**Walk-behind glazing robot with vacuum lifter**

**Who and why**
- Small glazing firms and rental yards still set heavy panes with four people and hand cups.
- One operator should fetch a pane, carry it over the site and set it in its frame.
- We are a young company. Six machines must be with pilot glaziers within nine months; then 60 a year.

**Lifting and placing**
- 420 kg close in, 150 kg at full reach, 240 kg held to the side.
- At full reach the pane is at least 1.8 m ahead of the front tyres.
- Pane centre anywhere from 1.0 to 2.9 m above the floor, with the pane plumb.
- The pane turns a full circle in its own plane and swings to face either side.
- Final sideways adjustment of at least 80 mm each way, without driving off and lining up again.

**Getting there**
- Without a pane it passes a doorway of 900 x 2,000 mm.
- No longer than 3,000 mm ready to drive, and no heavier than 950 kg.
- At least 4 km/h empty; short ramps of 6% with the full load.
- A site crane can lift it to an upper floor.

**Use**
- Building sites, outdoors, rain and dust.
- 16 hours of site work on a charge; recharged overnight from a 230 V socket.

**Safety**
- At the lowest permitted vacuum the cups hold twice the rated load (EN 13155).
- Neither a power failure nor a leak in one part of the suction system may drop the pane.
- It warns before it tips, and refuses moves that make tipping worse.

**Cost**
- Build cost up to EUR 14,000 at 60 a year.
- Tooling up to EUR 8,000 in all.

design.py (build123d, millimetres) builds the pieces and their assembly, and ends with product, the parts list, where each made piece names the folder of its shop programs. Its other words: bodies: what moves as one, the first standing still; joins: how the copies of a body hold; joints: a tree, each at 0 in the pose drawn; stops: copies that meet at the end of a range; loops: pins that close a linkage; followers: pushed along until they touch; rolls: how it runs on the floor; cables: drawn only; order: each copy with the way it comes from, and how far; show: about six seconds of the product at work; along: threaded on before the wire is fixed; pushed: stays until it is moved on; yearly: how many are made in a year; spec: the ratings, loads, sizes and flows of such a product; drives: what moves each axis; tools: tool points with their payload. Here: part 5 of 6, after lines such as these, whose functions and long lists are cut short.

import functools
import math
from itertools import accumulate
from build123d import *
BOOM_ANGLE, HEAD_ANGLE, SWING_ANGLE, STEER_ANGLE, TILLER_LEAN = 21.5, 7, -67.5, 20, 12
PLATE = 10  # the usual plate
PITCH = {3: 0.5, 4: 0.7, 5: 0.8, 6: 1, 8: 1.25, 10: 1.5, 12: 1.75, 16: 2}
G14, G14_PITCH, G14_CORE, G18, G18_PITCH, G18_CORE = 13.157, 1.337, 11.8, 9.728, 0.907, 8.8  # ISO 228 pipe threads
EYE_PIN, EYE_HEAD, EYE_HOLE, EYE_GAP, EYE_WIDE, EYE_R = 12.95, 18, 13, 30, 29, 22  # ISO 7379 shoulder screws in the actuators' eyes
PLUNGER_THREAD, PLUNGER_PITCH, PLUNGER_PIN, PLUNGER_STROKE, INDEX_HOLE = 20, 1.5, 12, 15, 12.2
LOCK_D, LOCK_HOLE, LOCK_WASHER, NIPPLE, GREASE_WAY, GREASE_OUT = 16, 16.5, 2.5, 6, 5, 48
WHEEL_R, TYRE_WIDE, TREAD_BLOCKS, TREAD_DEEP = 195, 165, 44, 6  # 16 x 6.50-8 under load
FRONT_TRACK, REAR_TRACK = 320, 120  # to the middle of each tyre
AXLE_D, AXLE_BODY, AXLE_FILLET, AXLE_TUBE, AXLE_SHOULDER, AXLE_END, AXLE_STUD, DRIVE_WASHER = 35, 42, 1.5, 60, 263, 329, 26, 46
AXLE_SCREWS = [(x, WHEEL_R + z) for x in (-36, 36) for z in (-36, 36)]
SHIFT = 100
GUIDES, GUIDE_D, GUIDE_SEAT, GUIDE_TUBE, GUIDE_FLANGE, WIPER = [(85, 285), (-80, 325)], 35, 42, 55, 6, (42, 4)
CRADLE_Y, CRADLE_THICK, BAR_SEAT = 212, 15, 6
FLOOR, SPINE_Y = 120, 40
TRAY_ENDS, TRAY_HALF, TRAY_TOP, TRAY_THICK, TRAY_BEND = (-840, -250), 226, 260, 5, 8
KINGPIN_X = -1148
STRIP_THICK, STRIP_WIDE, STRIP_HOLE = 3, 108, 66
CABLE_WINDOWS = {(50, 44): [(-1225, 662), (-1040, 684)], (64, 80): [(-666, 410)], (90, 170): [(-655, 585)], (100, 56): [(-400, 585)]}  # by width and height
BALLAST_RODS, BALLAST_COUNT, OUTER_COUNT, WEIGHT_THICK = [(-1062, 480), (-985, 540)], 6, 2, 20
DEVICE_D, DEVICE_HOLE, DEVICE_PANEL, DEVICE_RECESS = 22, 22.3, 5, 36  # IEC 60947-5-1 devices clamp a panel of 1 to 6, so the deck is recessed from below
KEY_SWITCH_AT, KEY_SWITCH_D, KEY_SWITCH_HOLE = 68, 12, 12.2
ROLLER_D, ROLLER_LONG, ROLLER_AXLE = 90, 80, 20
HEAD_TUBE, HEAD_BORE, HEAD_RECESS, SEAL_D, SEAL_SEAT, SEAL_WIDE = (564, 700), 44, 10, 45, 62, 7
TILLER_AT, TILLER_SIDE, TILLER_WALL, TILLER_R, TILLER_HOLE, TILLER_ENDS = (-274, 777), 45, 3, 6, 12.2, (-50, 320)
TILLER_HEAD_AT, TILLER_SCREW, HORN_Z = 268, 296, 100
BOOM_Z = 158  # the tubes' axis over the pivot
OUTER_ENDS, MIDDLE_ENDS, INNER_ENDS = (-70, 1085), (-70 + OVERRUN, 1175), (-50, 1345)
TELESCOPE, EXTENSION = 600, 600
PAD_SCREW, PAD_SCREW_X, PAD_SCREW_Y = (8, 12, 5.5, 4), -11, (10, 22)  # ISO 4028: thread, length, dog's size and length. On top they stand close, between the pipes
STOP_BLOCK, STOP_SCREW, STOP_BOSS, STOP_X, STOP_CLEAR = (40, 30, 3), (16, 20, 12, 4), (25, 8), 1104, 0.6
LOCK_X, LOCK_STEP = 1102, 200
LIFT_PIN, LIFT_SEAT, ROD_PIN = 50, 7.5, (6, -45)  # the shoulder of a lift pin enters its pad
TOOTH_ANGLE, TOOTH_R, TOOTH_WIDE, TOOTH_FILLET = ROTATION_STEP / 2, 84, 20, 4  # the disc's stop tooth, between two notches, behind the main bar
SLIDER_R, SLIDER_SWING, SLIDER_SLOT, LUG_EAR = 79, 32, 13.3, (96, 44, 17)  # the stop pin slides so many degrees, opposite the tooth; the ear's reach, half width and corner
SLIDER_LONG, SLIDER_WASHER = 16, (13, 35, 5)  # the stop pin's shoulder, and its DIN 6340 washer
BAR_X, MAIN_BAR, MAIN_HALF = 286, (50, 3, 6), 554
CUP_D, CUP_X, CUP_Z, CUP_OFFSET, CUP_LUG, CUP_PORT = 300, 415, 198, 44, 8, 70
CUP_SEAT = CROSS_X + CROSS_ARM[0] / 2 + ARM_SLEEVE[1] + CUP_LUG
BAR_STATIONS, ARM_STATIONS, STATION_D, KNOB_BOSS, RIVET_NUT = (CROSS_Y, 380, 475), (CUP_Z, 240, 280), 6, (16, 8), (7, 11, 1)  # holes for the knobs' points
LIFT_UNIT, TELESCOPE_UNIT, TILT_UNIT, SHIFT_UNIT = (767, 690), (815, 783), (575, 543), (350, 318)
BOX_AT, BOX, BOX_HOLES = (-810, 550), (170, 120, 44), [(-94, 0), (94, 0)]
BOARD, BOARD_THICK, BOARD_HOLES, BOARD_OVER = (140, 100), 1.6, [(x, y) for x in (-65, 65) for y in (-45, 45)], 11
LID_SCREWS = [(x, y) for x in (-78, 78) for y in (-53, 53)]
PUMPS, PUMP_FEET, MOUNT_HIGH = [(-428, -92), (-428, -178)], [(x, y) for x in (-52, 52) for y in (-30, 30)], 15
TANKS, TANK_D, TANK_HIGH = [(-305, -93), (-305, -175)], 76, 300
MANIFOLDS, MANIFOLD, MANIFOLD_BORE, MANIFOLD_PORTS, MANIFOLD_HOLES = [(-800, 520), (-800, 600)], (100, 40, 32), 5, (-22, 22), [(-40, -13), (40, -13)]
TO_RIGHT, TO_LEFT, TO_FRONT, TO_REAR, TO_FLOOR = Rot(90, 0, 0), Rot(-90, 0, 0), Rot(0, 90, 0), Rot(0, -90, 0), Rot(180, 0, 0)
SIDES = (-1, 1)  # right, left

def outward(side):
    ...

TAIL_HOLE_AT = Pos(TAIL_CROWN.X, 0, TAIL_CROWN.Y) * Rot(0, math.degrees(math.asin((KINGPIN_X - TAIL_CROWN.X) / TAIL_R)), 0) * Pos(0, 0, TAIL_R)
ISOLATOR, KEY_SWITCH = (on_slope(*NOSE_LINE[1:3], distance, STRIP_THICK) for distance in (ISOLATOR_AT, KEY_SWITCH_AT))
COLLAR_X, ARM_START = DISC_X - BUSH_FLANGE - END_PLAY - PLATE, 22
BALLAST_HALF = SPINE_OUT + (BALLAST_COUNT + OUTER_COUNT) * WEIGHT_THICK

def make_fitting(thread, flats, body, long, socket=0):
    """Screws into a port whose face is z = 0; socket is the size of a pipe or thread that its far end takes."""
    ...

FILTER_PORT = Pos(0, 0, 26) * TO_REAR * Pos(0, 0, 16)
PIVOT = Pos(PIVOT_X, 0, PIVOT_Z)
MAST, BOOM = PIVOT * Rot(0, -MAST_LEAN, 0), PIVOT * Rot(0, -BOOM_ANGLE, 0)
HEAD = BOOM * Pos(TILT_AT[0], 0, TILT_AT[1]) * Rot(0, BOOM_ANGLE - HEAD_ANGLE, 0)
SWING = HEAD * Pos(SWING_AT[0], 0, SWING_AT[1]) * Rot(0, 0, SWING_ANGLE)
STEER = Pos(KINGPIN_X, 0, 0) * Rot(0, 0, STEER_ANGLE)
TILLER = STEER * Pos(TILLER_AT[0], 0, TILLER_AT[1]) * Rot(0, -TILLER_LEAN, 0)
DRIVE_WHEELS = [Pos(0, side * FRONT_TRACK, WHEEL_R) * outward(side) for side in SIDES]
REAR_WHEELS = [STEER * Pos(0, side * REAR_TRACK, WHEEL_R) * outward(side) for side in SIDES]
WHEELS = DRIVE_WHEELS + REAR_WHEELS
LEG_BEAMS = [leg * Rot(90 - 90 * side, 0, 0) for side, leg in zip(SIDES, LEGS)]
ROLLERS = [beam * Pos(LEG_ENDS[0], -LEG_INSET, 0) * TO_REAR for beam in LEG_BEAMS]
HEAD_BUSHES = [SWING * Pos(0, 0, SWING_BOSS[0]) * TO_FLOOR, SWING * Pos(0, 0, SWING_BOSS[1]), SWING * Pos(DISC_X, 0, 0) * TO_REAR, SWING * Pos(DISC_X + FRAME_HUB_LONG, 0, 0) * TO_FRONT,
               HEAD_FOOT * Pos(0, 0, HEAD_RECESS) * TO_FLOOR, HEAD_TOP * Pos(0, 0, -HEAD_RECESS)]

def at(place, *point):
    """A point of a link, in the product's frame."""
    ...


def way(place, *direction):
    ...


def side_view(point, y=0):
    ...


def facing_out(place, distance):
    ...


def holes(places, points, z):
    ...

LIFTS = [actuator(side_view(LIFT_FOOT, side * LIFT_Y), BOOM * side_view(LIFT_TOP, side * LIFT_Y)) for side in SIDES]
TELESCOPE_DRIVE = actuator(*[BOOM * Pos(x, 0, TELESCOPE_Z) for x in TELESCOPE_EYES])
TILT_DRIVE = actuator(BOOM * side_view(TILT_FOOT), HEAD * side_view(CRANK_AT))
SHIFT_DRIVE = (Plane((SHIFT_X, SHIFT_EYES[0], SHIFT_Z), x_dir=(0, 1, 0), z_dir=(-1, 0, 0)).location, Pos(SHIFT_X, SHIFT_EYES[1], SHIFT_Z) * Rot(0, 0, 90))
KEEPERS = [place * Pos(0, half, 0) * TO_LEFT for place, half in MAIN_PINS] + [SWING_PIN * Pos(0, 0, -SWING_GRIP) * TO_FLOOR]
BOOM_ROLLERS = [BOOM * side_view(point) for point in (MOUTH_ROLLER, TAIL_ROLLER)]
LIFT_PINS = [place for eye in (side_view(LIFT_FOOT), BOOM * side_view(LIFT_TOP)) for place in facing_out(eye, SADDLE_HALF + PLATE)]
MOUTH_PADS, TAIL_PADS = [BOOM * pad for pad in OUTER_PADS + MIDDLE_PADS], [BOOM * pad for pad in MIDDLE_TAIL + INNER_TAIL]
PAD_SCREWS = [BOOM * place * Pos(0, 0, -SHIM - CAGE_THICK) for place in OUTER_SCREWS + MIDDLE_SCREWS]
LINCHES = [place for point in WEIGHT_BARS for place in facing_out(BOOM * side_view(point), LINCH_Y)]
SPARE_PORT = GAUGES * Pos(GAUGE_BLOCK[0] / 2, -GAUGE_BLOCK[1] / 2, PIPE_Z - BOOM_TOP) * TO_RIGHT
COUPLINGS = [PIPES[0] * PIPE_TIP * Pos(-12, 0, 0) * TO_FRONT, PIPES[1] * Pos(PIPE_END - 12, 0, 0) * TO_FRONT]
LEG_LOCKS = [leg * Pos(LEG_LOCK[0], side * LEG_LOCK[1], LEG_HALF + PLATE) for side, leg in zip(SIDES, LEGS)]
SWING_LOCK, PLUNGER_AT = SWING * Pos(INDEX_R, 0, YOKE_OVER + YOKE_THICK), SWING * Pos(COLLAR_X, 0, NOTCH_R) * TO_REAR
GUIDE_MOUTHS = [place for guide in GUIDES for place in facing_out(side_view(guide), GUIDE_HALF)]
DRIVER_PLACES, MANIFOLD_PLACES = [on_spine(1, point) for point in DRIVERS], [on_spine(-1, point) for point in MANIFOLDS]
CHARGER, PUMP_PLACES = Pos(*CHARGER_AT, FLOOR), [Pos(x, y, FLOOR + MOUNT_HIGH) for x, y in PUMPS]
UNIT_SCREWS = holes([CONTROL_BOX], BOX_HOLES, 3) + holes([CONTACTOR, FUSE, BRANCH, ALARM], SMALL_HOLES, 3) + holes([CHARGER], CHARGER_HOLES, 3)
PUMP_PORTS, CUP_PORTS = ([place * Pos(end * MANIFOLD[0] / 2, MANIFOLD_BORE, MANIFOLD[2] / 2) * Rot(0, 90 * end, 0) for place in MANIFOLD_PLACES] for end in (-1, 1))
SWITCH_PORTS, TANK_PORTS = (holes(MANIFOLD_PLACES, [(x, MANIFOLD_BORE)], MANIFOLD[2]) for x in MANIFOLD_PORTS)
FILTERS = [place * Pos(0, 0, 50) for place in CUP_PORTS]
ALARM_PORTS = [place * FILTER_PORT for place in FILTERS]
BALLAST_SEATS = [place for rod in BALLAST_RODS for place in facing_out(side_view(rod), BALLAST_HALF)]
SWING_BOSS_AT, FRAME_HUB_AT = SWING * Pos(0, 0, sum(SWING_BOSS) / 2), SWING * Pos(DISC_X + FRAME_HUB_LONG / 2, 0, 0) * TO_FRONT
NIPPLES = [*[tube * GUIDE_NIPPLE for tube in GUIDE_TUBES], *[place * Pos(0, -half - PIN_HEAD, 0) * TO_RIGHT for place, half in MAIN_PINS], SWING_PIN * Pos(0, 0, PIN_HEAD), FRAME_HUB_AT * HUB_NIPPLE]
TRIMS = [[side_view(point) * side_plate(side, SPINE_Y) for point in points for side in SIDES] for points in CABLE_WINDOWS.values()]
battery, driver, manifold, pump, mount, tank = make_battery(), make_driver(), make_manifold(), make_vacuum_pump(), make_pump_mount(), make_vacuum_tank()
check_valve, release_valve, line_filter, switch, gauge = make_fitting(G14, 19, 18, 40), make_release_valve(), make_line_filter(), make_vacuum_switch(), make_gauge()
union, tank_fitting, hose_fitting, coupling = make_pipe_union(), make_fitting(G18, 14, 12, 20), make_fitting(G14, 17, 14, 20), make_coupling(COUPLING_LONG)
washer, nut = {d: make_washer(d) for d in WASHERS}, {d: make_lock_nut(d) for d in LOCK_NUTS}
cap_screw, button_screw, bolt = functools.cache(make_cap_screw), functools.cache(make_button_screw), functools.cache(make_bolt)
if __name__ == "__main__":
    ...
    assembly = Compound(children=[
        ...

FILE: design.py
        *[place * button_screw(5, 10) for place in UNIT_SCREWS],  # Unit screw
        *[place * pump for place in PUMP_PLACES],  # Vacuum pump
        *[place * mount for place in holes(PUMP_PLACES, PUMP_FEET, -MOUNT_HIGH)],  # Pump mount
        *[place * button_screw(4, 8) for place in holes(PUMP_PLACES, PUMP_FEET, 3)],  # Pump screw
        *[Pos(x, y, FLOOR) * tank for x, y in TANKS],  # Vacuum tank
        *[Pos(x, y, FLOOR - TRAY_THICK) * TO_FLOOR * nut[8] for x, y in TANKS],  # Tank nut
        *[place * manifold for place in MANIFOLD_PLACES],  # Manifold
        *[place * cap_screw(5, 40) for place in holes(MANIFOLD_PLACES, MANIFOLD_HOLES, MANIFOLD[2])],  # Manifold screw
        *[place * check_valve for place in PUMP_PORTS],  # Check valve
        *[place * release_valve for place in CUP_PORTS],  # Release valve
        *[place * line_filter for place in FILTERS],  # Line filter
        *[place * switch for place in ALARM_PORTS],  # Alarm switch
        *[place * switch for place in SWITCH_PORTS],  # Vacuum switch
        *[place * tank_fitting for place in TANK_PORTS],  # Small fitting
        SPARE_PORT * make_fitting(G18, 19, 19, 26),  # Accessory fitting-1
    ])


# ---------------------------------------------------------------- what each piece is
def made(material, finish, *names):
    return {name: {"folder": name.lower().replace(" ", "_"), "material": material, "finish": finish} for name in names}


def standard(catalogue, *names):
    return {name: {"bought": catalogue} for name in names}


def bought(what, material, finish, grams, *threads):
    return {"bought": what, "material": material, "finish": finish, "grams": grams, **({"threads": list(threads)} if threads else {})}


def thread(male, d, start, end, place=Location(), pitch=None):
    """From start to end along the z of a place in the piece."""
    return {"male": male, "d": d, "pitch": pitch or PITCH[d], "from": at(place, 0, 0, start), "to": at(place, 0, 0, end)}


def shoulder(long, more=""):
    return bought(f"ISO 7379 shoulder screw 13 x {long} M10, 12.9, zinc flake coated{more}", STEEL, "zinc flake steel", 25 + long, thread(True, 10, -long, -long - 16))


def set_screw(d, long, _, dog_long):
    return bought(f"set screw with dog point ISO 4028 M{d} x {long}, 45H, with locking patch DIN 267-28", STEEL, ZINC, round(0.0045 * d * d * long), thread(True, d, dog_long, long))


def actuator_name(newtons, stroke):
    return f"linear actuator 24 V {newtons / 1000:g} kN, stroke {stroke}, with trapezoidal lead screw, brake, limit switches, Hall encoder and plug-in lead"


def actuator_parts(name, newtons, unit, stroke):
    what = actuator_name(newtons, stroke)
    return {f"{name} motor": bought(what, "aluminium A380", "black paint", 2000 + newtons // 5), f"{name} tube": bought(what, ALUMINIUM, "aluminium", 3 * unit[1]),
            f"{name} wiper": bought(what, "PA6", "black plastic", 15), f"{name} rod": bought(what, STAINLESS, "chrome", 2 * unit[0])}


S235, S355, STEEL, STAINLESS, ALUMINIUM, BRASS, ACETAL = "mild steel S235", "structural steel S355", "alloy steel 42CrMo4", "stainless steel 304", "aluminium 6061-T6", "brass C360", "acetal (POM)"
WHITE, ZINC, BLACK = "#f1f0ec paint", "zinc steel", "black plastic"
LIFT_FORCE, TELESCOPE_FORCE, TILT_FORCE, SHIFT_FORCE = 16000, 12000, 16000, 4000
LIFT_STROKE, TILT_STROKE, TILT_LEVER = 500, 370, 0.144  # the lever in metres, at its shortest
TRANSAXLE = "transaxle: induction motor 24 V 1000 W 4.4 N m, gearbox 32:1, differential, Hall encoder, spring brake 10 N m, axle load 1200 kg"
WHEEL, TILLER_UNIT = "wheel 16 x 6.50-8, 10 PR, block tread, wheel load 800 kg at 5 km/h and 4.5 bar, on a steel rim with 4 holes on 100", "tiller head 24 V with throttle wings, belly switch, horn and creep buttons and a keyed plug"
PLUNGER, CUP_UNIT, PENDANT_UNIT = "index plunger M20 x 1.5, hardened pin 12, stroke 15, with its spring", "suction cup 300, rubber EPDM on an aluminium plate, stud M12", "pendant with four rocker switches, a suction button, two separately wired release buttons sunk in wells at its two ends, and a holding magnet of 40 N"
ISOLATOR_UNIT, BOX_UNIT = "battery isolator switch 24 V 250 A with key", "enclosure 170 x 120 x 47 with lid and a membrane grommet for each lead, IP65"
LINCH_UNIT, THRUST_UNIT, KEY_UNIT = "linch pin DIN 11023, 6, with its spring clip", "thrust ball bearing 51108, 40 x 60 x 13, with a dust cap", "key switch 12, 24 V 2 A, IP65, with its key and nut"
TRIM_NAMES = ("Small edge trim", "Edge trim", "Tall edge trim", "Wide edge trim")
PORT_G14, PORT_G18 = thread(True, G14, 0, -8, pitch=G14_PITCH), thread(True, G18, 0, -8, pitch=G18_PITCH)
DEVICE_THREAD = thread(True, DEVICE_D, 0, -14, pitch=1.5)
STOP_UNIT = "emergency stop button 22 with its clip-on contact block, one break contact 24 V 10 A"

PIECES = {
    **made(S355, WHITE, "Right spine", "Left spine", "Mast", "Mast boss", "Head tube", "Guide tube", "Lift pad", "Lift stanchion", "Shift bracket", "Leg top plate", "Leg bottom plate", "Leg stop",
           "Leg block", "Leg tube", "Roller axle", "Steering post", "Steering stop", "Rear spindle", "Tiller post", "Tiller arm top", "Tiller arm side", "Saddle",
           "Outer boom tube", "Middle boom tube", "Inner boom tube", "Cheek", "End plate", "Tail plate", "Weight bar", "Lifting eye", "Telescope lug", "Telescope strap", "Nose spacer", "Nose plate", "Eye boss",
           "Stop block", "Stop boss", "Lashing eye"),
    **made(S235, WHITE, "Tray", "Battery cover", "Bulkhead", "Mast cap", "Tail strip", "Nose strip", "Shell tab", "Nose guard", "Guard cheek", "Ballast plate", "Outer ballast", "Tail ballast", "Neck ballast", "Inner counterweight", "Outer counterweight", "Bent pipe", "Straight pipe"),
    **made(S355, ZINC, "Drive hub", "Rear hub", "Drive washer", "Hub washer", "Bearing spacer", "Steering boss", "Steering lever", "Crank plate", "Crank boss", "Tilt boss", "Swing boss", "Index plate", "Yoke plate", "Knuckle web", "Swing arm", "Index lever", "Frame spindle", "Plunger lug",
           "Hub cap", "Frame hub", "Notched disc", "Main bar", "Bar sleeve", "Cross arm", "Arm sleeve", "Cup lug", "Knob boss"),
    **made(STEEL, WHITE, "Kingpin"), **made(S355, "dark grey paint", "Right cradle plate", "Left cradle plate", "Shift lug"),
    **made(S235, ZINC, "Battery strap", "Keeper", "Swing keeper", "Pin flag", "Arm spacer"), **made(STEEL, ZINC, "Boom pin", "Tilt pin", "Swing pin", "Roller pin"), **made("steel C45", "chrome", "Guide bar"),
    **made("phosphor bronze", "bronze", "Pivot bush", "Guide bush", "Head bush", "Boom roller"), **made(ALUMINIUM, "aluminium", "Gauge block", "Manifold"),
    **made("ABS", "#f1f0ec plastic", "Right shell", "Left shell", "Shell block"), **made(ACETAL, "white plastic", "Roller", "Mouth wear pad", "Tail wear pad"), **made(ACETAL, BLACK, "Deck panel", "Lead clamp"),
    **made(STAINLESS, "stainless", "Pad cage", "Mouth shim", "Tail shim", "Brake spring"), **made("phenolic laminate", "#7a4a2a plastic", "Brake shoe"), **made("FR4", "green plastic", "Control board"),
    **standard(f"ROD M16x{2 * BALLAST_HALF + 50}", "Ballast rod"), **standard("ISO7089 M16", "Ballast washer"), **standard("ISO7089 M12", "Roller washer", "Cup washer", "Wheel washer", "Lift pin washer"),
    **standard("ISO7089 M6", "Shell washer"), **standard("ISO7089 M5", "Guard washer", "Strap washer", "Cover washer"), **standard("NYLON M12", "Friction washer"),
    **standard("ISO7040 M16", "Ballast nut", "Hub nut"), **standard("ISO7040 M12", "Tiller nut", "Cup nut"), **standard("ISO7040 M10", "Clevis nut", "Leg nut", "Tilt nut", "Rotation stop nut"), **standard("ISO7040 M8", "Tank nut"),
    **standard("CLINCH M4", "Isolator nut"), "Hub cap dowel": bought("grooved pin ISO 8745 5 x 12", "steel C45", "steel", 2),  # roller bolts, guide, kingpin, arm and stop screws and the hub cap screw go in with thread locker
    **standard("ISO4017 M10x30", "Axle bolt"), **standard("ISO4017 M12x16", "Roller bolt"), **standard("ISO4017 M12x20", "Wheel bolt", "Arm screw"), **standard("ISO4017 M12x25", "Keeper bolt"),
    **standard("ISO4017 M12x30", "Leg bolt"), **standard("ISO4017 M12x75", "Tiller bolt"), **standard("ISO10642 M12x30", "Guide screw", "Hub cap screw"),
    **standard("ISO4762 M5x40", "Manifold screw"), **standard("ISO4762 M6x16", "Inverter screw"), **standard("ISO4017 M6x20", "Shell screw"), **standard("ISO4762 M4x30", "Gauge block screw", "Load cell screw"),
    **standard("ISO4762 M8x60", "Tiller head screw"), **standard("ISO4762 M5x10", "Stop screw"), **standard("ISO4017 M12x60", "Kingpin screw"), **standard("ISO4017 M8x16", "Flag bolt"),
    **standard("ISO7380 M3x8", "Board screw"), **standard("ISO7380 M4x8", "Pump screw"), **standard("ISO7380 M4x10", "Isolator screw"), **standard("ISO7380 M4x12", "Driver screw", "Lid screw"),
    **standard("ISO7380 M5x10", "Unit screw", "Strap screw", "Cover screw", "Earth screw"), **standard("ISO7380 M5x12", "Guard screw", "Tee screw"), **standard("ISO7380 M5x25", "Deck screw"),
    **standard("ISO7380 M5x8", "Nose screw"), **standard("ISO7380 M5x16", "Lead clamp screw", "Spacer screw"), **standard("ISO7380 M6x10", "Clip screw"), **standard("BEARING 6205", "Wheel bearing inner ring", "Wheel bearing outer ring"),
    "Lift pin": shoulder(LIFT_PIN, ", with locking patch DIN 267-28"), "Clevis pin": shoulder(50), "Leg pin": shoulder(70), "Crank pin": shoulder(80), "Tilt foot pin": shoulder(100),
    "Rotation stop pin": shoulder(SLIDER_LONG), "Rotation stop washer": bought("thick washer DIN 6340, 13 x 35 x 5", "steel C45", ZINC, 32),
    "Pad screw": set_screw(*PAD_SCREW), "Extension stop screw": set_screw(*STOP_SCREW),
    **actuator_parts("Lift", LIFT_FORCE, LIFT_UNIT, LIFT_STROKE), **actuator_parts("Telescope", TELESCOPE_FORCE, TELESCOPE_UNIT, TELESCOPE),
    **actuator_parts("Tilt", TILT_FORCE, TILT_UNIT, TILT_STROKE), **actuator_parts("Shift", SHIFT_FORCE, SHIFT_UNIT, 2 * SHIFT),
    "Lift rod pin": bought(actuator_name(LIFT_FORCE, LIFT_STROKE), "spring steel", "black paint", 4), "Tilt rod pin": bought(actuator_name(TILT_FORCE, TILT_STROKE), "spring steel", "black paint", 4),
    "Transaxle": bought(TRANSAXLE, "aluminium A356", "dark grey paint", 31000, *[thread(False, 10, 0, -15, place) for point in AXLE_SCREWS for place in facing_out(side_view(point), CRADLE_Y)]),
    "Axle shaft": bought(TRANSAXLE, STEEL, "steel", 1900, thread(True, 16, AXLE_END - 1, AXLE_END + AXLE_STUD)),
    "Key": bought("parallel key DIN 6885 A 10 x 8 x 56", "steel C45", "steel", 34), "Steering key": bought("parallel key DIN 6885 A 8 x 7 x 56", "steel C45", "steel", 23),
    "Arm washer": bought("large washer ISO 7093 M12", "steel C45", ZINC, 22), "Weight ring": bought("rubber washer 25 x 40 x 5", "rubber EPDM", "#f1f0ec rubber", 5), "Guide wiper": bought("wiper ring 35 x 42 x 4", "rubber NBR", "black rubber", 3),
    **{f"{name} washer": bought(f"wedge-lock washer DIN 25201 M{d}", STEEL, ZINC, grams) for name, d, grams in (("Axle", 10, 3), ("Leg", 12, 3), ("Keeper", 12, 3), ("Flag", 8, 1.5))},
    "Grease nipple": bought("grease nipple DIN 71412 A M6 x 1", "steel C45", ZINC, 2, thread(True, NIPPLE, 0, -5)),
    **dict.fromkeys(("Tee nut", "Stop nut"), bought("blind rivet nut M5, knurled", "steel DC01", ZINC, 2, thread(False, 5, RIVET_NUT[2], -RIVET_NUT[1]))),
    **{name: bought(f"edge grommet for plate 10, window {wide} x {high}", "rubber EPDM", "black rubber", (wide + high) / 15) for name, (wide, high) in zip(TRIM_NAMES, CABLE_WINDOWS)},
    "Earth washer": bought("serrated lock washer DIN 6798 A M5", "spring steel", ZINC, 0.3), "Earth lug": bought("crimped ring lug DIN 46234, 5 for 2.5 mm2", BRASS, "chrome", 1),
    "Battery pad": bought("self-adhesive foam strip 120 x 20 x 2", "foam rubber EPDM", "black rubber", 1),
    "Strip grommet": bought(f"edge grommet for plate {STRIP_THICK}, hole {STRIP_HOLE}", "rubber EPDM", "#f1f0ec rubber", 6), "Cable tie": {**bought("cable tie 4.8 x 200, UV-proof", "PA6", "#f1f0ec plastic", 1.3), "flexible": True},
    "Alarm battery": bought("lithium battery 9 V 1.2 Ah, 6LR61 size", "steel DC01", "#3c3e42 paint", 36), "Alarm battery holder": bought("snap-in holder for a 9 V block, with its contacts and a keyed lead", "PP", BLACK, 20),
    "Cable clip": bought("adhesive cable clip 7, UV-proof", "PA6", "#f1f0ec plastic", 2), "Leg lock pin": bought("ball lock pin 16 x 72", "stainless steel 420", "stainless", 150), "Swing lock pin": bought("ball lock pin 16 x 40", "stainless steel 420", "stainless", 105),
    "Wheel rim": bought(WHEEL, "steel DC01", "#a9abad paint", 2300), "Tyre": bought(WHEEL, "rubber", "black rubber", 3400), "Tyre valve": bought(WHEEL, "rubber", "black rubber", 10),
    "Grease cap": bought("push-in hub cap 52", "rubber EPDM", "black rubber", 16),
    "Kingpin bearing inner ring": bought(THRUST_UNIT, "bearing steel 100Cr6", "steel", 75), "Kingpin bearing outer ring": bought(THRUST_UNIT, "bearing steel 100Cr6", "steel", 45),
    "Load cell": bought("ring load cell 10 kN, bore 41, with amplifier 0.5 to 4.5 V and keyed plug, IP67", STAINLESS, "stainless", 560),
    "Kingpin seal": bought("lip seal 45 x 62 x 7", "rubber NBR", "black rubber", 12),
    "Tiller head": bought(TILLER_UNIT, "PA6-GF30", "#4a4c52 plastic", 1100, thread(False, 8, -TILLER_SIDE / 2 - 0.2, -33, Pos(0, 0, TILLER_SCREW - TILLER_HEAD_AT) * TO_FRONT)),
    **{f"{side} grip": bought(TILLER_UNIT, "PA6-GF30", BLACK, 200) for side in ("Right", "Left")},
    **{f"{side} thumb wing": bought(TILLER_UNIT, "PA6-GF30", "#f08a1c plastic", 40) for side in ("Right", "Left")},
    "Horn button": bought(TILLER_UNIT, "PA6", "#f08a1c plastic", 5), "Creep button": bought(TILLER_UNIT, "PA6", "#f08a1c plastic", 2), "Belly pad": bought(TILLER_UNIT, "PA6", "#cf2434 plastic", 70),
    "Plunger body": bought(PLUNGER, STAINLESS, "stainless", 45, thread(True, PLUNGER_THREAD, 0, -PLATE, pitch=PLUNGER_PITCH)), "Plunger pin": bought(PLUNGER, "stainless steel 420", BLACK, 55),
    "Linch pin": bought(LINCH_UNIT, "steel C45", ZINC, 13), "Linch pin clip": {**bought(LINCH_UNIT, "spring steel", ZINC, 2.5), "flexible": True}, "Lock pin": bought("ball lock pin 16 x 80", "stainless steel 420", "stainless", 190),
    "Clamp knob": bought("star knob 40 with stud M8 x 16 and dog point", STAINLESS, BLACK, 30, thread(True, 8, 0, 16)),
    "Brake knob": bought("star knob 40 with stud M8 x 16", STAINLESS, BLACK, 30, thread(True, 8, 0, 16)),
    "Ball knob": bought("ball knob 25 with stud M8 x 10", "bakelite", BLACK, 16, thread(True, 8, 0, -10)),
    "Bar plug": bought("ribbed tube plug 50 x 50", "LDPE", "#4a4c52 plastic", 14), "Arm plug": bought("ribbed tube plug 40 x 40", "LDPE", "#c9ccd0 plastic", 9),
    "Suction cup": bought(CUP_UNIT, "rubber EPDM", "#2c2c31 rubber", 1000), "Cup backing plate": bought(CUP_UNIT, "aluminium A356", "aluminium", 800, thread(True, 12, CUP_SEAT - CUP_X, CUP_SEAT - CUP_X - 25)),
    "Hose tee": bought("tee for hose 8 with straight-through quick coupling and foot", BRASS, "chrome", 70), "Hose coupling": bought("straight-through quick coupling NW 7.2, compression fitting for pipe 12", BRASS, "brass", 75),
    "Accessory coupling": bought("self-sealing quick coupling NW 7.2 with plug, for hose 12", BRASS, "chrome", 130), "Hose clip": bought("clip for a coupling of 20", "PA6", "#c9ccd0 plastic", 12),
    "Vacuum gauge": bought("vacuum gauge 40, G1/8", STAINLESS, "black paint", 70, PORT_G18), "Pipe union": bought("compression fitting G1/4 for pipe 12", BRASS, "chrome", 50, PORT_G14),
    "Hose fitting": bought("push-in fitting G1/4 for hose 8", BRASS, "chrome", 22, PORT_G14), "Small fitting": bought("push-in fitting G1/8 for hose 8", BRASS, "chrome", 14, PORT_G18),
    "Check valve": bought("check valve G1/4 for hose 8", BRASS, "brass", 60, PORT_G14), "Accessory fitting": bought("push-in fitting G1/8 for hose 12", BRASS, "chrome", 35, PORT_G18),
    "Release valve": bought("bistable solenoid valve 3/2 for vacuum, with a coil of 24 V 8 W for each position, G1/4", BRASS, BLACK, 340, PORT_G14, thread(False, G14, 50, 38, pitch=G14_PITCH)),
    "Line filter": bought("vacuum line filter G1/4 with bowl and gauge port G1/8", "PC", "clear", 60, PORT_G14, thread(False, G18, 0, -10, FILTER_PORT, G18_PITCH)),
    "Vacuum switch": bought("vacuum switch 24 V, G1/8, closes at -75 and opens at -65 kPa", BRASS, "brass", 90, PORT_G18), "Alarm switch": bought("vacuum switch 24 V, G1/8, opens at -60 kPa", BRASS, "brass", 90, PORT_G18),
    "Vacuum pump": bought("diaphragm vacuum pump 24 V 45 W, 28 l/min", "aluminium A380", "aluminium", 1100),
    "Pump mount": bought("rubber mount 15 x 15, M4 stud and socket", "rubber NR", "black rubber", 8, thread(True, 4, 0, -6), thread(False, 4, MOUNT_HIGH, MOUNT_HIGH - 6)),
    "Vacuum tank": bought("vacuum reserve tank 1.2 l with stud M8", "steel DC01", "black paint", 1150, thread(True, 8, 0, -16)),
    "Battery": bought("sealed lead-acid battery 12 V 85 Ah", "PP", "#3c3e42 plastic", 26000), "Charger": bought("battery charger 230 V to 24 V 12 A, with mains fuse, IP65", ALUMINIUM, "aluminium", 2200),
    "Traction inverter": bought("traction inverter 24 V, 80 A lasting and 200 A peak, with brake output", ALUMINIUM, "dark grey paint", 1500), "Actuator driver": bought("DC motor driver 24 V 25 A with current limit, Hall input and keyed plugs", ALUMINIUM, BLACK, 110),
    "Contactor": bought("contactor 24 V 200 A", "PA6-GF30", BLACK, 430), "Main fuse": bought("slow fuse 160 A in its holder", "PA6-GF30", BLACK, 90),
    "Branch fuses": bought("fuse holder with three fuses: 10 A, 20 A and 60 A", "PA6-GF30", BLACK, 120), "Release button": bought(PENDANT_UNIT, "silicone", "#2c2c31 rubber", 1),
    "Sounder": bought("sounder with flashing lamp 22, 8 to 30 V, 100 dB, IP65", "PC", "#f08a1c plastic", 35, DEVICE_THREAD), "Battery gauge": bought("battery gauge 22, 24 V, IP65", "PC", BLACK, 30, DEVICE_THREAD),
    "Key switch": bought(KEY_UNIT, "zinc alloy Zamak 3", "chrome", 25, thread(True, KEY_SWITCH_D, 0, -14, pitch=1)), "Switch key": bought(KEY_UNIT, "PA6", "#cf2434 plastic", 3),
    "Key switch nut": bought(KEY_UNIT, BRASS, "chrome", 3, thread(False, KEY_SWITCH_D, 0, 4, pitch=1)), "Contact block": bought(STOP_UNIT, "PA6", BLACK, 25),
    "Control box": bought(BOX_UNIT, "aluminium A380", "#9a9da1 paint", 420, *[thread(False, 3, BOARD_OVER, BOARD_OVER - 8, Pos(*p)) for p in BOARD_HOLES], *[thread(False, 4, BOX[2], BOX[2] - 12, Pos(*p)) for p in LID_SCREWS]),
    "Control box lid": bought(BOX_UNIT, "aluminium A380", "#9a9da1 paint", 160),
    "Cable gland": bought("cable gland M20 x 1.5", "PA6", BLACK, 12, thread(True, 20, 0, -12, pitch=1.5)), "Pendant plug": bought("panel socket M20 x 1.5 with keyed plug, 12 poles", "PA6", BLACK, 40, thread(True, 20, 0, -12, pitch=1.5)),
    "Emergency stop button": bought(STOP_UNIT, "PA6", "#cf2434 plastic", 40, DEVICE_THREAD),
    "Button nut": bought("ring nut M22 x 1.5", "PA6", BLACK, 3, thread(False, DEVICE_D, 0, 6, pitch=1.5)), "Charging inlet": bought("mains inlet 230 V 10 A with earth and cap, M20 x 1.5", "PA6", BLACK, 25, thread(True, 20, 0, -12, pitch=1.5)),
    "Battery isolator": bought(ISOLATOR_UNIT, "PA6-GF30", BLACK, 150), "Isolator key": bought(ISOLATOR_UNIT, "PA6-GF30", "#cf2434 plastic", 15),
    "Pendant": bought(PENDANT_UNIT, "ABS", "#b9bbbe plastic", 200), "Pendant rocker": bought(PENDANT_UNIT, "silicone", "#2c2c31 rubber", 3), "Pendant button": bought(PENDANT_UNIT, "silicone", "#4a4c52 rubber", 1),
}


# ---------------------------------------------------------------- what moves as one, and what holds it together
def named(name, count=1, first=1):
    return [f"{name}-{first + k}" for k in range(count)]


def number(k, *names):
    return [f"{name}-{k}" for name in names]


def one(*names):
    return number(1, *names)


def both(*names):
    return number(1, *names) + number(2, *names)


def joined(kind, base, *others):
    return [[other, base, kind] for other in others]


def wheel_copies(k):
    return number(k, "Wheel rim", "Tyre", "Tyre valve")


def wheel_bolts(k):
    return named("Wheel washer", 4, 4 * k - 3) + named("Wheel bolt", 4, 4 * k - 3)


def actuator_copies(name, k=1):
    return number(k, f"{name} motor", f"{name} tube", f"{name} wiper", f"{name} rod") + number(k, f"{name} rod pin") * (name in ("Lift", "Tilt"))


def mouth_copies(count, first):
    return [copy for name in ("Mouth shim", "Pad cage", "Mouth wear pad") for copy in named(name, count, first)]


HANDS = ((1, "right"), (2, "left"))
TILLER_COPIES = one("Tiller head", "Right grip", "Left grip", "Right thumb wing", "Left thumb wing", "Horn button", "Creep button", "Belly pad")
MIDDLE_COPIES = one("Middle boom tube", "Stop block", "Stop boss") + both("Telescope strap") + named("Tail shim", 4) + named("Tail wear pad", 4)
INNER_COPIES = one("Inner boom tube", "Roller pin", "Brake spring") + both("Nose spacer", "Nose plate", "Eye boss", "Brake shoe") + ["Stop block-2"] + named("Tail shim", 3, 5) + named("Tail wear pad", 3, 5)
BODIES = {
    "chassis": one("Tray"),
    "cradle": one("Right cradle plate", "Left cradle plate", "Transaxle") + both("Shift lug", "Guide bar") + named("Guide screw", 4) + named("Axle washer", 8) + named("Axle bolt", 8) + number(2, "Clevis pin", "Clevis nut"),
    **{f"{name.lower()} {body}": copies for name in ("Shift", "Telescope", "Tilt") for body, copies in (("case", actuator_copies(name)[:3]), ("rod", actuator_copies(name)[3:]))},
    **{f"{hand} drive wheel": number(k, "Axle shaft", "Key", "Drive hub", "Drive washer", "Hub nut") + wheel_copies(k) + wheel_bolts(k) for k, hand in HANDS},
    "steering": one("Steering post", "Steering stop", "Kingpin", "Rear spindle", "Steering boss", "Steering lever", "Tiller arm top", "Kingpin screw", "Arm screw", "Tiller bolt", "Tiller nut", "Steering key", "Lead clamp", "Arm spacer", "Kingpin bearing inner ring")
    + both("Tiller arm side", "Spacer screw", "Cable tie", "Arm washer", "Friction washer", "Bearing spacer", "Hub washer") + named("Wheel bearing inner ring", 4) + named("Lead clamp screw", 4) + named("Hub nut", 2, 3),
    "tiller": one("Tiller post", "Tiller head screw") + TILLER_COPIES,
    **{f"{hand} rear wheel": number(k, "Rear hub", "Grease cap") + named("Wheel bearing outer ring", 2, 2 * k - 1) + wheel_copies(k + 2) + wheel_bolts(k + 2) for k, hand in HANDS},
    **{f"{hand} stabiliser": number(k, "Leg block", "Leg tube", "Leg washer", "Leg bolt", "Roller axle", "Roller washer", "Roller bolt") for k, hand in HANDS},
    **{f"{hand} roller": number(k, "Roller") for k, hand in HANDS},
    **{f"{hand} lock": number(k, "Leg lock pin") for k, hand in HANDS}, "swing lock": one("Swing lock pin"), "rotation lock": one("Plunger pin"),
    "rotation stop": one("Rotation stop pin", "Rotation stop washer", "Rotation stop nut"),
    "boom": one("Outer boom tube", "End plate", "Tail plate", "Saddle", "Bent pipe", "Straight pipe", "Gauge block", "Boom pin", "Keeper", "Keeper washer", "Keeper bolt", "Pendant", "Pendant button", "Ball knob", "Accessory fitting") + named("Cable clip", 3) + ["Grease nipple-3"]
    + both("Release button", "Cheek", "Weight bar", "Lifting eye", "Hose coupling", "Gauge block screw", "Vacuum gauge", "Pipe union", "Hose fitting", "Telescope lug") + number(3, "Clevis pin", "Clevis nut", "Lift pad", "Lift pin", "Lift pin washer") + number(4, "Lift pad", "Lift pin", "Lift pin washer")
    + [copy for name in ("Inner counterweight", "Outer counterweight", "Weight ring", "Linch pin", "Linch pin clip", "Pendant rocker") for copy in named(name, 4)] + mouth_copies(4, 1) + named("Pad screw", 8),
    **{f"{hand} lift case": actuator_copies("Lift", k)[:3] for k, hand in HANDS}, **{f"{hand} lift rod": number(k, "Lift rod", "Lift rod pin") for k, hand in HANDS},
    "middle tube": MIDDLE_COPIES + named("Clevis pin", 2, 4) + named("Clevis nut", 2, 4) + mouth_copies(3, 5) + named("Pad screw", 6, 9) + one("Extension stop screw", "Brake knob"),
    "lock pin": one("Lock pin"), "mouth roller": ["Boom roller-1"], "tail roller": ["Boom roller-2"],
    "inner tube": INNER_COPIES + one("Tilt pin", "Pin flag", "Flag washer", "Flag bolt", "Tilt foot pin", "Tilt nut") + number(2, "Keeper", "Keeper washer", "Keeper bolt") + ["Grease nipple-4"],
    "knuckle": one("Tilt boss", "Index plate", "Yoke plate", "Knuckle web", "Swing pin", "Swing keeper", "Crank pin") + both("Crank plate", "Crank boss") + named("Pivot bush", 2, 3) + number(3, "Keeper washer", "Keeper bolt") + ["Tilt nut-2", "Grease nipple-5"],
    "swing arm": one("Swing boss", "Swing arm", "Index lever", "Frame spindle", "Plunger lug", "Plunger body", "Hub cap", "Hub cap dowel", "Hub cap screw") + both("Head bush"),
    "cup frame": one("Frame hub", "Notched disc") + both("Main bar", "Bar sleeve", "Cross arm", "Bar plug", "Hose tee", "Tee nut", "Tee screw") + named("Head bush", 2, 3) + ["Grease nipple-6"]
    + named("Stop nut", 6) + named("Stop screw", 6) + named("Knob boss", 6) + named("Clamp knob", 6)  # arms and cups slide to other holes once their knobs are undone; they count as one body
    + [copy for name in ("Arm sleeve", "Cup lug", "Arm plug", "Suction cup", "Cup backing plate", "Cup washer", "Cup nut") for copy in named(name, 4)],
}

SPINES, INNER_BALLAST = one("Right spine", "Left spine"), ("Tail ballast", "Neck ballast")
JOINS = [
    *[join for k, spine in enumerate(SPINES, 1) for join in joined("weld", spine, *one("Tray", "Mast", "Head tube", "Tail strip", "Nose strip"), *both("Guide tube"), *number(k, "Lift pad", "Bulkhead"), *named("Shell tab", 2, 4 * k - 1))],
    *joined("weld", "Tray-1", *named("Bulkhead", 6), *both("Lift stanchion", "Leg top plate", "Leg bottom plate"), "Shell tab-2", "Shell tab-6"),
    *joined("snap", "Tail strip-1", "Strip grommet-1"), *joined("tie", "Steering boss-1", *both("Cable tie")), *joined("snap", "Alarm battery holder-1", "Alarm battery-1"),
    *joined("weld", "Right spine-1", *one(*INNER_BALLAST)), *[named(name, 2, k) + ["weld"] for name in INNER_BALLAST for k in (1, 2, 3)], *joined("weld", "Left spine-1", *number(4, *INNER_BALLAST)), *joined("press", "Nose strip-1", *both("Isolator nut")),
    *[[copy, SPINES[k % 2], "snap"] for name, places in zip(TRIM_NAMES, TRIMS) for k, copy in enumerate(named(name, len(places)))], *joined("glue", "Outer boom tube-1", *named("Cable clip", 3)),
    *[[pad, wall, "glue"] for pad, wall in zip(named("Battery pad", 8), ("Right spine-1", "Bulkhead-1", "Tray-1", "Bulkhead-3", "Tray-1", "Bulkhead-2", "Left spine-1", "Bulkhead-4"))],
    *joined("weld", "Mast-1", *one("Mast cap", "Mast boss", "Lashing eye")), *joined("weld", "Right spine-1", *both("Shift bracket")), *joined("weld", "Left cradle plate-1", *both("Shift lug")),

    *joined("press", "Mast boss-1", *both("Pivot bush")), *joined("press", "Tilt boss-1", *named("Pivot bush", 2, 3)), *joined("press", "Swing boss-1", *both("Head bush")), *joined("press", "Frame hub-1", *named("Head bush", 2, 3)),
    *joined("press", "Head tube-1", "Kingpin seal-1", *named("Head bush", 2, 5)), *joined("weld", "Tilt pin-1", "Pin flag-1"),
    *joined("weld", "Steering post-1", *one("Steering stop", "Kingpin", "Rear spindle")), *joined("weld", "Steering boss-1", "Steering lever-1"), *joined("weld", "Tiller arm top-1", *both("Tiller arm side")),
    *joined("weld", "Outer boom tube-1", "End plate-1", *both("Cheek", "Lifting eye", "Telescope lug"), *named("Lift pad", 2, 3)), *joined("weld", "Tail plate-1", "End plate-1", *both("Weight bar")),
    *joined("weld", "Saddle-1", *named("Lift pad", 2, 3)), *joined("crimp", "Bent pipe-1", "Hose coupling-1"), *joined("crimp", "Straight pipe-1", "Hose coupling-2"), *joined("clamp", "Hose clip-1", "Accessory coupling-1"),
    *joined("magnet", "Cheek-1", "Pendant-1"), *joined("weld", "Middle boom tube-1", *both("Telescope strap"), *one("Stop block", "Stop boss")), *joined("weld", "Inner boom tube-1", "Stop block-2"),
    *joined("press", "Middle boom tube-1", *named("Tail wear pad", 4)), *joined("press", "Inner boom tube-1", "Roller pin-1", *named("Tail wear pad", 3, 5)),
    *joined("weld", "Nose guard-1", *both("Guard cheek")),
    *joined("weld", "Knuckle web-1", "Index plate-1", "Yoke plate-1"), *joined("weld", "Swing boss-1", "Swing arm-1", "Index lever-1"), *joined("weld", "Swing arm-1", "Frame spindle-1"), *joined("weld", "Frame spindle-1", "Plunger lug-1"), *joined("press", "Frame spindle-1", "Hub cap dowel-1"),
    *joined("weld", "Frame hub-1", "Notched disc-1", *both("Main bar")),
    *[join for k, hand in HANDS for join in (
        *joined("weld", f"Leg stop-{k}", *number(k, "Leg top plate", "Leg bottom plate")), *joined("weld", f"Leg tube-{k}", f"Roller axle-{k}"), *joined("weld", f"Battery cover-{k}", f"Shell tab-{4 * k - 3}"),
        *joined("press", f"Guide tube-{k}", *named("Guide bush", 2, 2 * k - 1)), *joined("glue", f"{hand.capitalize()} shell-1", *named("Shell block", 4, 4 * k - 3)),
        *joined("press", f"Rear hub-{k}", f"Grease cap-{k}", *named("Wheel bearing outer ring", 2, 2 * k - 1)), *joined("weld", f"Lifting eye-{k}", "Bent pipe-1", "Straight pipe-1"),
        *joined("weld", f"Nose spacer-{k}", "Inner boom tube-1", f"Nose plate-{k}"), *joined("weld", f"Nose plate-{k}", f"Eye boss-{k}"),
        *joined("weld", f"Crank plate-{k}", "Tilt boss-1", "Knuckle web-1", "Index plate-1", "Yoke plate-1", f"Crank boss-{k}"), *joined("weld", f"Cross arm-{k}", f"Bar sleeve-{k}"),
        *joined("weld", f"Bulkhead-{k + 2}", f"Lift stanchion-{k}"), *joined("weld", f"Bar sleeve-{k}", f"Knob boss-{k}"), *joined("press", f"Main bar-{k}", f"Bar plug-{k}", f"Tee nut-{k}", f"Stop nut-{k}"),
        *joined("press", f"Cross arm-{k}", f"Arm plug-{k}", f"Arm plug-{k + 2}", f"Stop nut-{k + 2}", f"Stop nut-{k + 4}"), *joined("snap", f"Weight bar-{k}", *named("Linch pin clip", 2, 2 * k - 1)))],
    *[join for k in range(1, 5) for join in (*joined("weld", f"Arm sleeve-{k}", f"Cup lug-{k}", f"Knob boss-{k + 2}"), number(k, "Suction cup", "Cup backing plate") + ["glue"], number(k, "Tyre valve", "Wheel rim") + ["press"], number(k, "Guide wiper", "Guide bush") + ["press"])],
]


def joint(name, kind, on, moves, place, axis, limits=None, **more):
    return {"name": name, "type": kind, "on": on, "moves": moves, "at": at(place), "axis": way(place, *axis), **({"range": list(limits)} if limits else {}), **more}


LIFT_RANGE, TILT_RANGE, STEER_RANGE, SWING_RANGE, FOLD = (-15, 50), (-50, 50), 90, 90, 90 - TILLER_LEAN  # the tilt is measured from the boom, so the pane stands plumb at every height
# The frame turns a little past the last notch each way, until its tooth holds the stop pin against the end of the slot.
ROTATION_RANGE = 180 + SLIDER_SWING / 2 - math.degrees(math.asin((TOOTH_WIDE + EYE_HEAD) / 2 / SLIDER_R))
LEG_PULL, PIN_PULL, SWING_PULL = 95, 150, 60
X, Y, Z = (1, 0, 0), (0, 1, 0), (0, 0, 1)
BACK, RIGHT, DOWN = (-1, 0, 0), (0, -1, 0), (0, 0, -1)
JOINTS = [
    joint("side shift", "slide", "chassis", "cradle", side_view(GUIDES[0]), Y, (-SHIFT, SHIFT)),
    joint("shift foot", "hinge", "chassis", "shift case", SHIFT_DRIVE[0], Y, (-0.5, 0.5)),
    joint("shift stroke", "slide", "shift case", "shift rod", SHIFT_DRIVE[0] * Pos(SHIFT_UNIT[1], 0, 0), X, (-SHIFT, SHIFT)),
    *[joint(f"{hand} drive", "hinge", "cradle", f"{hand} drive wheel", Pos(at(wheel)), Y) for (_, hand), wheel in zip(HANDS, DRIVE_WHEELS)],
    joint("steer", "hinge", "chassis", "steering", Pos(KINGPIN_X, 0, sum(HEAD_TUBE) / 2), Z, (-STEER_RANGE - STEER_ANGLE, STEER_RANGE - STEER_ANGLE), holds_by="hand"),
    joint("tiller fold", "hinge", "steering", "tiller", TILLER, RIGHT, (0, FOLD), holds_by=["Friction washer-1", "Tiller post-1"]),
    *[joint(f"{hand} rear", "hinge", "steering", f"{hand} rear wheel", STEER * Pos(0, side * REAR_TRACK, WHEEL_R), Y) for (_, hand), side in zip(HANDS, SIDES)],
    *[joint(f"{hand} lock", "slide", "chassis", f"{hand} lock", LEG_LOCKS[k - 1], Z, (0, LEG_PULL), comes_out=True) for k, hand in HANDS],
    *[joint(f"{hand} stabiliser", "hinge", "chassis", f"{hand} stabiliser", LEG_BEAMS[k - 1], DOWN, (0, 90), after={f"{hand} lock": LEG_PULL}, holds_by=[f"Leg lock pin-{k}", f"Leg block-{k}"]) for k, hand in HANDS],
    *[joint(f"{hand} roller", "hinge", f"{hand} stabiliser", f"{hand} roller", ROLLERS[k - 1] * Pos(0, 0, ROLLER_LONG / 2), Z) for k, hand in HANDS],
    joint("boom lift", "hinge", "chassis", "boom", PIVOT, RIGHT, [angle - BOOM_ANGLE for angle in LIFT_RANGE]),
    *[joint(f"{hand} lift foot", "hinge", "chassis", f"{hand} lift case", LIFTS[k - 1][0], Y, (-11, 9)) for k, hand in HANDS],
    *[joint(f"{hand} lift stroke", "slide", f"{hand} lift case", f"{hand} lift rod", LIFTS[k - 1][0] * Pos(LIFT_UNIT[1], 0, 0), X, (-312, 185)) for k, hand in HANDS],
    joint("telescope", "slide", "boom", "middle tube", BOOM * Pos(OUTER_ENDS[1], 0, BOOM_Z), X, (0, TELESCOPE)),
    joint("telescope foot", "hinge", "boom", "telescope case", TELESCOPE_DRIVE[0], Y, (-0.5, 0.5)),
    joint("telescope stroke", "slide", "telescope case", "telescope rod", TELESCOPE_DRIVE[0] * Pos(TELESCOPE_UNIT[1], 0, 0), X, (0, TELESCOPE)),
    joint("lock pin", "slide", "middle tube", "lock pin", BOOM * Pos(LOCK_X, 0, BOOM_Z), RIGHT, (0, PIN_PULL), comes_out=True),
    joint("hand extension", "slide", "middle tube", "inner tube", BOOM * Pos(MIDDLE_ENDS[1], 0, BOOM_Z), X, (0, EXTENSION), after={"lock pin": PIN_PULL}, holds_by=["Lock pin-1", "Inner boom tube-1"]),
    joint("mouth roller", "hinge", "middle tube", "mouth roller", BOOM_ROLLERS[0], Y), joint("tail roller", "hinge", "inner tube", "tail roller", BOOM_ROLLERS[1], Y),
    joint("head tilt", "hinge", "inner tube", "knuckle", HEAD, RIGHT, [angle + BOOM_ANGLE - HEAD_ANGLE for angle in TILT_RANGE]),
    joint("tilt foot", "hinge", "inner tube", "tilt case", TILT_DRIVE[0], Y, (-8, 2)),
    joint("tilt stroke", "slide", "tilt case", "tilt rod", TILT_DRIVE[0] * Pos(TILT_UNIT[1], 0, 0), X, (-130, 240)),
    joint("swing lock", "slide", "swing arm", "swing lock", SWING_LOCK, Z, (0, SWING_PULL), comes_out=True),
    joint("head swing", "hinge", "knuckle", "swing arm", SWING_BOSS_AT, Z, (-SWING_RANGE - SWING_ANGLE, SWING_RANGE - SWING_ANGLE), after={"swing lock": SWING_PULL}, holds_by=["Swing lock pin-1", "Index plate-1"]),
    joint("rotation lock", "slide", "swing arm", "rotation lock", PLUNGER_AT, Z, (0, PLUNGER_STROKE), holds_by="hand"),  # a hand pulls it, and its own spring pushes it home
    joint("frame rotation", "hinge", "swing arm", "cup frame", SWING * Pos(BAR_X, 0, 0), X, (-ROTATION_RANGE, ROTATION_RANGE), after={"rotation lock": PLUNGER_STROKE}, holds_by=["Plunger pin-1", "Notched disc-1"]),
    joint("rotation stop", "hinge", "swing arm", "rotation stop", SWING * Pos(COLLAR_X + PLATE / 2, 0, 0), BACK, (0, SLIDER_SWING)),  # along its arc slot
]


# ---------------------------------------------------------------- order of assembly
def put(copies, direction, travel, place=Location(), **more):
    return {"put": [copies] if isinstance(copies, str) else copies, "from": way(place, *direction), "travel": travel, **more}


def each(name, places, travel, first=1, **more):
    """Every copy comes in along the z of its place."""
    return [put(copy, Z, travel, place, **more) for copy, place in zip(named(name, len(places), first), places)]


def sideways(name, travel, place=Location(), first=1):
    return each(name, facing_out(place, 0), travel, first)


def group(name, first, *steps):
    return {"group": name, "steps": [{"put": [first]}, *steps]}


def along(place, *moves):
    return [way(place, *move) for move in moves]


def pulled_out(copies):
    return {copy: way(BOOM, 200, 0, 0) for copy in copies}


def pads(first, count, tube_copies):
    """Each mouth pad slides in with its cage and its shim."""
    steps = [step for k, place in enumerate(MOUTH_PADS[first - 1:][:count], first) for step in (
        group(f"mouth pad {k}", f"Mouth shim-{k}", put(f"Pad cage-{k}", DOWN, 10, place), put(f"Mouth wear pad-{k}", DOWN, 10, place)), put(f"@mouth pad {k}", X, 70, BOOM, aside=pulled_out(tube_copies)))]
    return [*steps, *each("Pad screw", PAD_SCREWS[2 * first - 2:][:2 * count], 30, 2 * first - 1, aside=pulled_out(tube_copies))]


def pinned(k, eye):
    return [put(f"Clevis pin-{k}", RIGHT, 80, eye), put(f"Clevis nut-{k}", Y, 25, eye)]


def kept(k):
    return [put(copy, Z, 50, KEEPERS[k - 1]) for copy in [("Keeper-1", "Keeper-2", "Swing keeper-1")[k - 1], *number(k, "Keeper washer", "Keeper bolt")]]


def fitted_wheel(k):
    wheel = WHEELS[k - 1]
    return [put(wheel_copies(k), Z, 250, wheel), put(wheel_bolts(k)[:4], Z, 100, wheel), put(wheel_bolts(k)[4:], Z, 100, wheel)]


SHELL_WAYS = [(0, 200, -31), (0, 200, -23), (-200, 0, -31), (200, 0, -40)]
ORDER = [
    group("nose strip", "Nose strip-1", put(both("Isolator nut"), DOWN, 10, ISOLATOR)),
    group("mast", "Mast-1", put("Mast boss-1", Y, 200), put("Mast cap-1", Z, 50, MAST), put("Lashing eye-1", BACK, 30, MAST)),  # bored on the mill before it joins the chassis
    group("spines", "Right spine-1", put("Head tube-1", Y, 300), *[put(copy, Y, 300) for name in INNER_BALLAST for copy in named(name, 4)], put("Left spine-1", Y, 300), put(both("Guide tube"), Y, 400)),  # likewise
    group("chassis", "Tray-1", put("@spines", Z, 700), put("@mast", Z, 800, MAST), *[{"put": [f"Lift pad-{k}"], "path": [[0, side * 20, 0], [0, 0, 700]]} for k, side in zip((1, 2), SIDES)], put(both("Lift stanchion"), Z, 700), put(named("Bulkhead", 6), Z, 700), put(both("Shift bracket"), RIGHT, 250),
          put("Tail strip-1", BACK, 500), put("@nose strip", Z, 400), *[step for k, side in zip((1, 2), SIDES) for step in (
              put(number(k, "Leg top plate", "Leg bottom plate"), (0, side, 0), 100), put(f"Leg stop-{k}", Y, 60, LEG_BEAMS[k - 1]), put(named("Shell tab", 3, 4 * k - 2), (0, side, 0), 250))]),
    {"put": ["@chassis"]}, put("Nose screw-1", X, 20), *sideways("Pivot bush", 60), *each("Guide bush", GUIDE_MOUTHS, 150), *each("Guide wiper", GUIDE_MOUTHS, 150),

    group("steering post", "Steering post-1", put("Kingpin-1", Z, 60), put("Rear spindle-1", Y, 250, STEER), put("Steering stop-1", BACK, 40, STEER)),
    put("Head bush-5", DOWN, 500), put("Head bush-6", Z, 120), put("Kingpin seal-1", Z, 120), put("Strip grommet-1", Z, 20, TAIL_HOLE_AT), put("Load cell-1", DOWN, 500), put(named("Load cell screw", 3), DOWN, 500),
    group("steering", "@steering post", put(one("Kingpin bearing inner ring", "Kingpin bearing outer ring"), Z, 260)),
    put("@steering", DOWN, 700), {"put": ["Steering key-1"], "path": along(STEER, (6, 0, 0), (0, 0, 120))}, group("steering boss", "Steering boss-1", put("Steering lever-1", Z, 30)), put("@steering boss", Z, 120),
    {"put": both("Cable tie"), "in_place": "tied"},
    put(both("Ballast rod"), Y, 550), *[step for side in (0, 1) for k in range(BALLAST_COUNT) for step in each("Ballast plate", [outward(SIDES[side])], 250, side * BALLAST_COUNT + k + 1)],
    *[put(f"Outer ballast-{OUTER_COUNT * n + k + 1}", (0, side, 0), 250) for n, side in enumerate(SIDES) for k in range(OUTER_COUNT)],
    *each("Ballast washer", BALLAST_SEATS, 80), *each("Ballast nut", BALLAST_SEATS, 80),
    *[step for k, wheel in enumerate(REAR_WHEELS, 1) for step in (
        group(f"rear hub {k}", f"Rear hub-{k}", put(number(2 * k - 1, "Wheel bearing inner ring", "Wheel bearing outer ring"), DOWN, 50, wheel), put(f"Bearing spacer-{k}", Z, 100, wheel),
              put(number(2 * k, "Wheel bearing inner ring", "Wheel bearing outer ring"), Z, 50, wheel)),
        put(f"@rear hub {k}", Z, 150, wheel), put(f"Hub washer-{k}", Z, 80, wheel), put(f"Hub nut-{k + 2}", Z, 80, wheel), put(f"Grease cap-{k}", Z, 80, wheel), *fitted_wheel(k + 2))],

    {"put": actuator_copies("Shift"), "path": [[55, 0, 0], [0, -550, 0]]}, *pinned(1, SHIFT_DRIVE[0]), put(both("Guide bar"), Y, 600),
    group("left cradle plate", "Left cradle plate-1", put(both("Shift lug"), RIGHT, 100)), put("@left cradle plate", Y, 250), put(["Guide screw-2", "Guide screw-4"], Y, 150), *pinned(2, SHIFT_DRIVE[1]),
    put(one("Transaxle") + both("Axle shaft"), RIGHT, 750), *[put(named(name, 8)[1::2], Y, 150) for name in ("Axle washer", "Axle bolt")],
    put("Right cradle plate-1", RIGHT, 200), put(["Guide screw-1", "Guide screw-3"], RIGHT, 150), *[put(named(name, 8)[::2], RIGHT, 150) for name in ("Axle washer", "Axle bolt")], *each("Grease nipple", NIPPLES[:2], 12),
    *[step for k, wheel in enumerate(DRIVE_WHEELS, 1) for step in (
        put(f"Key-{k}", X, 200, wheel), put(f"Drive hub-{k}", Z, 120, wheel), put(f"Drive washer-{k}", Z, 50, wheel), put(f"Hub nut-{k}", Z, 50, wheel), *fitted_wheel(k))],

    {"put": ["Traction inverter-1"], "path": [[0, 15, 0], [0, 0, 700]]}, put(named("Inverter screw", 4), Y, 70), put("Charger-1", Z, 700), put(named("Unit screw", 2, 11), Z, 700),
    put(named("Pump mount", 8), Z, 700), put(both("Vacuum pump"), Z, 700), put(named("Pump screw", 8), Z, 700),

    group("outer boom", "Outer boom tube-1", *sideways("Cheek", 50, BOOM), put("End plate-1", BACK, 50, BOOM), put("Tail plate-1", BACK, 50, BOOM), put(both("Weight bar"), Y, 250), put(both("Telescope lug"), DOWN, 150, BOOM),
          put(one("Bent pipe", "Straight pipe"), Z, 50, BOOM), put(both("Lifting eye"), Z, 50, BOOM), *sideways("Lift pad", 50, BOOM, 3), put("Saddle-1", Z, 150, BOOM)),
    group("middle tube", "Middle boom tube-1", put(both("Telescope strap"), DOWN, 30, BOOM), put(one("Stop block", "Stop boss"), Z, 30, BOOM), *each("Tail shim", TAIL_PADS[:4], 30), *each("Tail wear pad", TAIL_PADS[:4], 30)),
    group("inner tube", "Inner boom tube-1", *sideways("Nose spacer", 30), *sideways("Nose plate", 30), *[put(f"Eye boss-{k}", DOWN, 80, BOOM) for k in (1, 2)], put("Stop block-2", Z, 30, BOOM),
          *each("Tail shim", TAIL_PADS[4:], 30, 5), *each("Tail wear pad", TAIL_PADS[4:], 30, 5), put("Boom roller-2", Z, 50, BOOM), put("Roller pin-1", RIGHT, 70), put("Brake spring-1", RIGHT, 70), *sideways("Brake shoe", 30)),
    group("boom", "@outer boom", put("@middle tube", X, 1250, BOOM), *pads(1, 4, MIDDLE_COPIES), put(actuator_copies("Telescope"), DOWN, 200, BOOM), *pinned(3, BOOM), *pinned(4, BOOM),
          put("@inner tube", X, 1300, BOOM), *pads(5, 3, INNER_COPIES + ["Boom roller-2"]), put("Boom roller-1", DOWN, 200, BOOM), *pinned(5, BOOM), put("Lock pin-1", RIGHT, 150),
          put("Extension stop screw-1", Z, 40, BOOM), put("Brake knob-1", Y, 30)),
    put("@boom", Z, 200, BOOM), put("Boom pin-1", RIGHT, 200), put("Grease nipple-3", RIGHT, 30), *kept(1), put(named("Cable clip", 3), Y, 15),
    *[{"put": actuator_copies("Lift", k), "path": [[70, 0, 0], [0, side * 350, 0]]} for k, side in zip((1, 2), SIDES)], *each("Lift pin washer", LIFT_PINS, 100), *each("Lift pin", LIFT_PINS, 100),
    *[put(f"{name} counterweight-{2 * k + n}", (0, side, 0), 120) for k, side in enumerate(SIDES) for name in ("Inner", "Outer") for n in (1, 2)],
    *each("Weight ring", LINCHES, 40), *[put(number(k, "Linch pin", "Linch pin clip"), Y, 45, place) for k, place in enumerate(LINCHES, 1)],
    group("gauge block", "Gauge block-1", put(both("Pipe union"), X, 30, BOOM), put(both("Hose fitting"), BACK, 30, BOOM), put("Accessory fitting-1", RIGHT, 30)),
    {"put": ["@gauge block"], "path": along(BOOM, (-20, 0, 0), (0, 0, 150))}, put(both("Gauge block screw"), Z, 120, BOOM), put(both("Vacuum gauge"), Z, 100, BOOM), *each("Hose coupling", COUPLINGS, 30),

    group("knuckle", "Tilt boss-1", *sideways("Crank plate", 60), put("Knuckle web-1", X, 60, HEAD), put("Yoke plate-1", X, 80, HEAD), put("Index plate-1", Z, 30, HEAD), *sideways("Crank boss", 50), *sideways("Pivot bush", 50, first=3)),
    group("tilt pin", "Tilt pin-1", put("Pin flag-1", RIGHT, 20)),
    put("@knuckle", X, 300, HEAD), put("@tilt pin", RIGHT, 150), put("Flag washer-1", RIGHT, 30), put("Flag bolt-1", RIGHT, 30), put("Grease nipple-4", RIGHT, 30), *kept(2), put(actuator_copies("Tilt"), DOWN, 200, BOOM),
    put(one("Tilt foot pin", "Crank pin"), RIGHT, 150), put(both("Tilt nut"), Y, 50),
    group("swing arm", "Swing boss-1", put("Swing arm-1", X, 50, SWING), put("Index lever-1", X, 50, SWING), put("Frame spindle-1", X, 60, SWING), put("Plunger lug-1", X, 120, SWING), *each("Head bush", HEAD_BUSHES[:2], 40)),
    put("@swing arm", X, 200, HEAD), put("Swing pin-1", Z, 170, HEAD), *kept(3), put("Swing lock pin-1", Z, 70, HEAD), *each("Grease nipple", NIPPLES[4:5], 30, 5),
    put("Rotation stop pin-1", X, 50, SWING), put("Rotation stop washer-1", BACK, 40, SWING), put("Rotation stop nut-1", BACK, 40, SWING),
    group("main bar", "Frame hub-1", put("Notched disc-1", BACK, 30, SWING), *sideways("Main bar", 60, SWING), *each("Head bush", HEAD_BUSHES[2:4], 40, 3),
          put(both("Tee nut"), X, 30, SWING), *each("Grease nipple", NIPPLES[5:], 30, 6)),
    put("@main bar", X, 150, SWING), put("Hub cap dowel-1", X, 30, SWING), put("Hub cap-1", X, 30, SWING), put("Hub cap screw-1", X, 50, SWING),
    put(one("Plunger body", "Plunger pin"), Z, 40, PLUNGER_AT),
    *[group(f"cup holder {k}", f"Arm sleeve-{k}", put(f"Cup lug-{k}", X, 30, SWING), put(f"Knob boss-{k + 2}", BACK, 30, SWING)) for k in range(1, 5)],
    *[step for k, side in zip((1, 2), SIDES) for step in (
        group(f"cross arm {k}", f"Cross arm-{k}", put(f"Bar sleeve-{k}", BACK, 30, SWING), put(f"Knob boss-{k}", BACK, 30, SWING), put(f"@cup holder {k}", Z, 250, SWING), put(f"@cup holder {k + 2}", DOWN, 250, SWING),
              put(f"Arm plug-{k}", Z, 30, SWING), put(f"Arm plug-{k + 2}", DOWN, 30, SWING), *[put([f"{name}-{k + 2}", f"{name}-{k + 4}"], X, 30, SWING) for name in ("Stop nut", "Stop screw")]),
        put(f"@cross arm {k}", (0, side, 0), 350, SWING))],
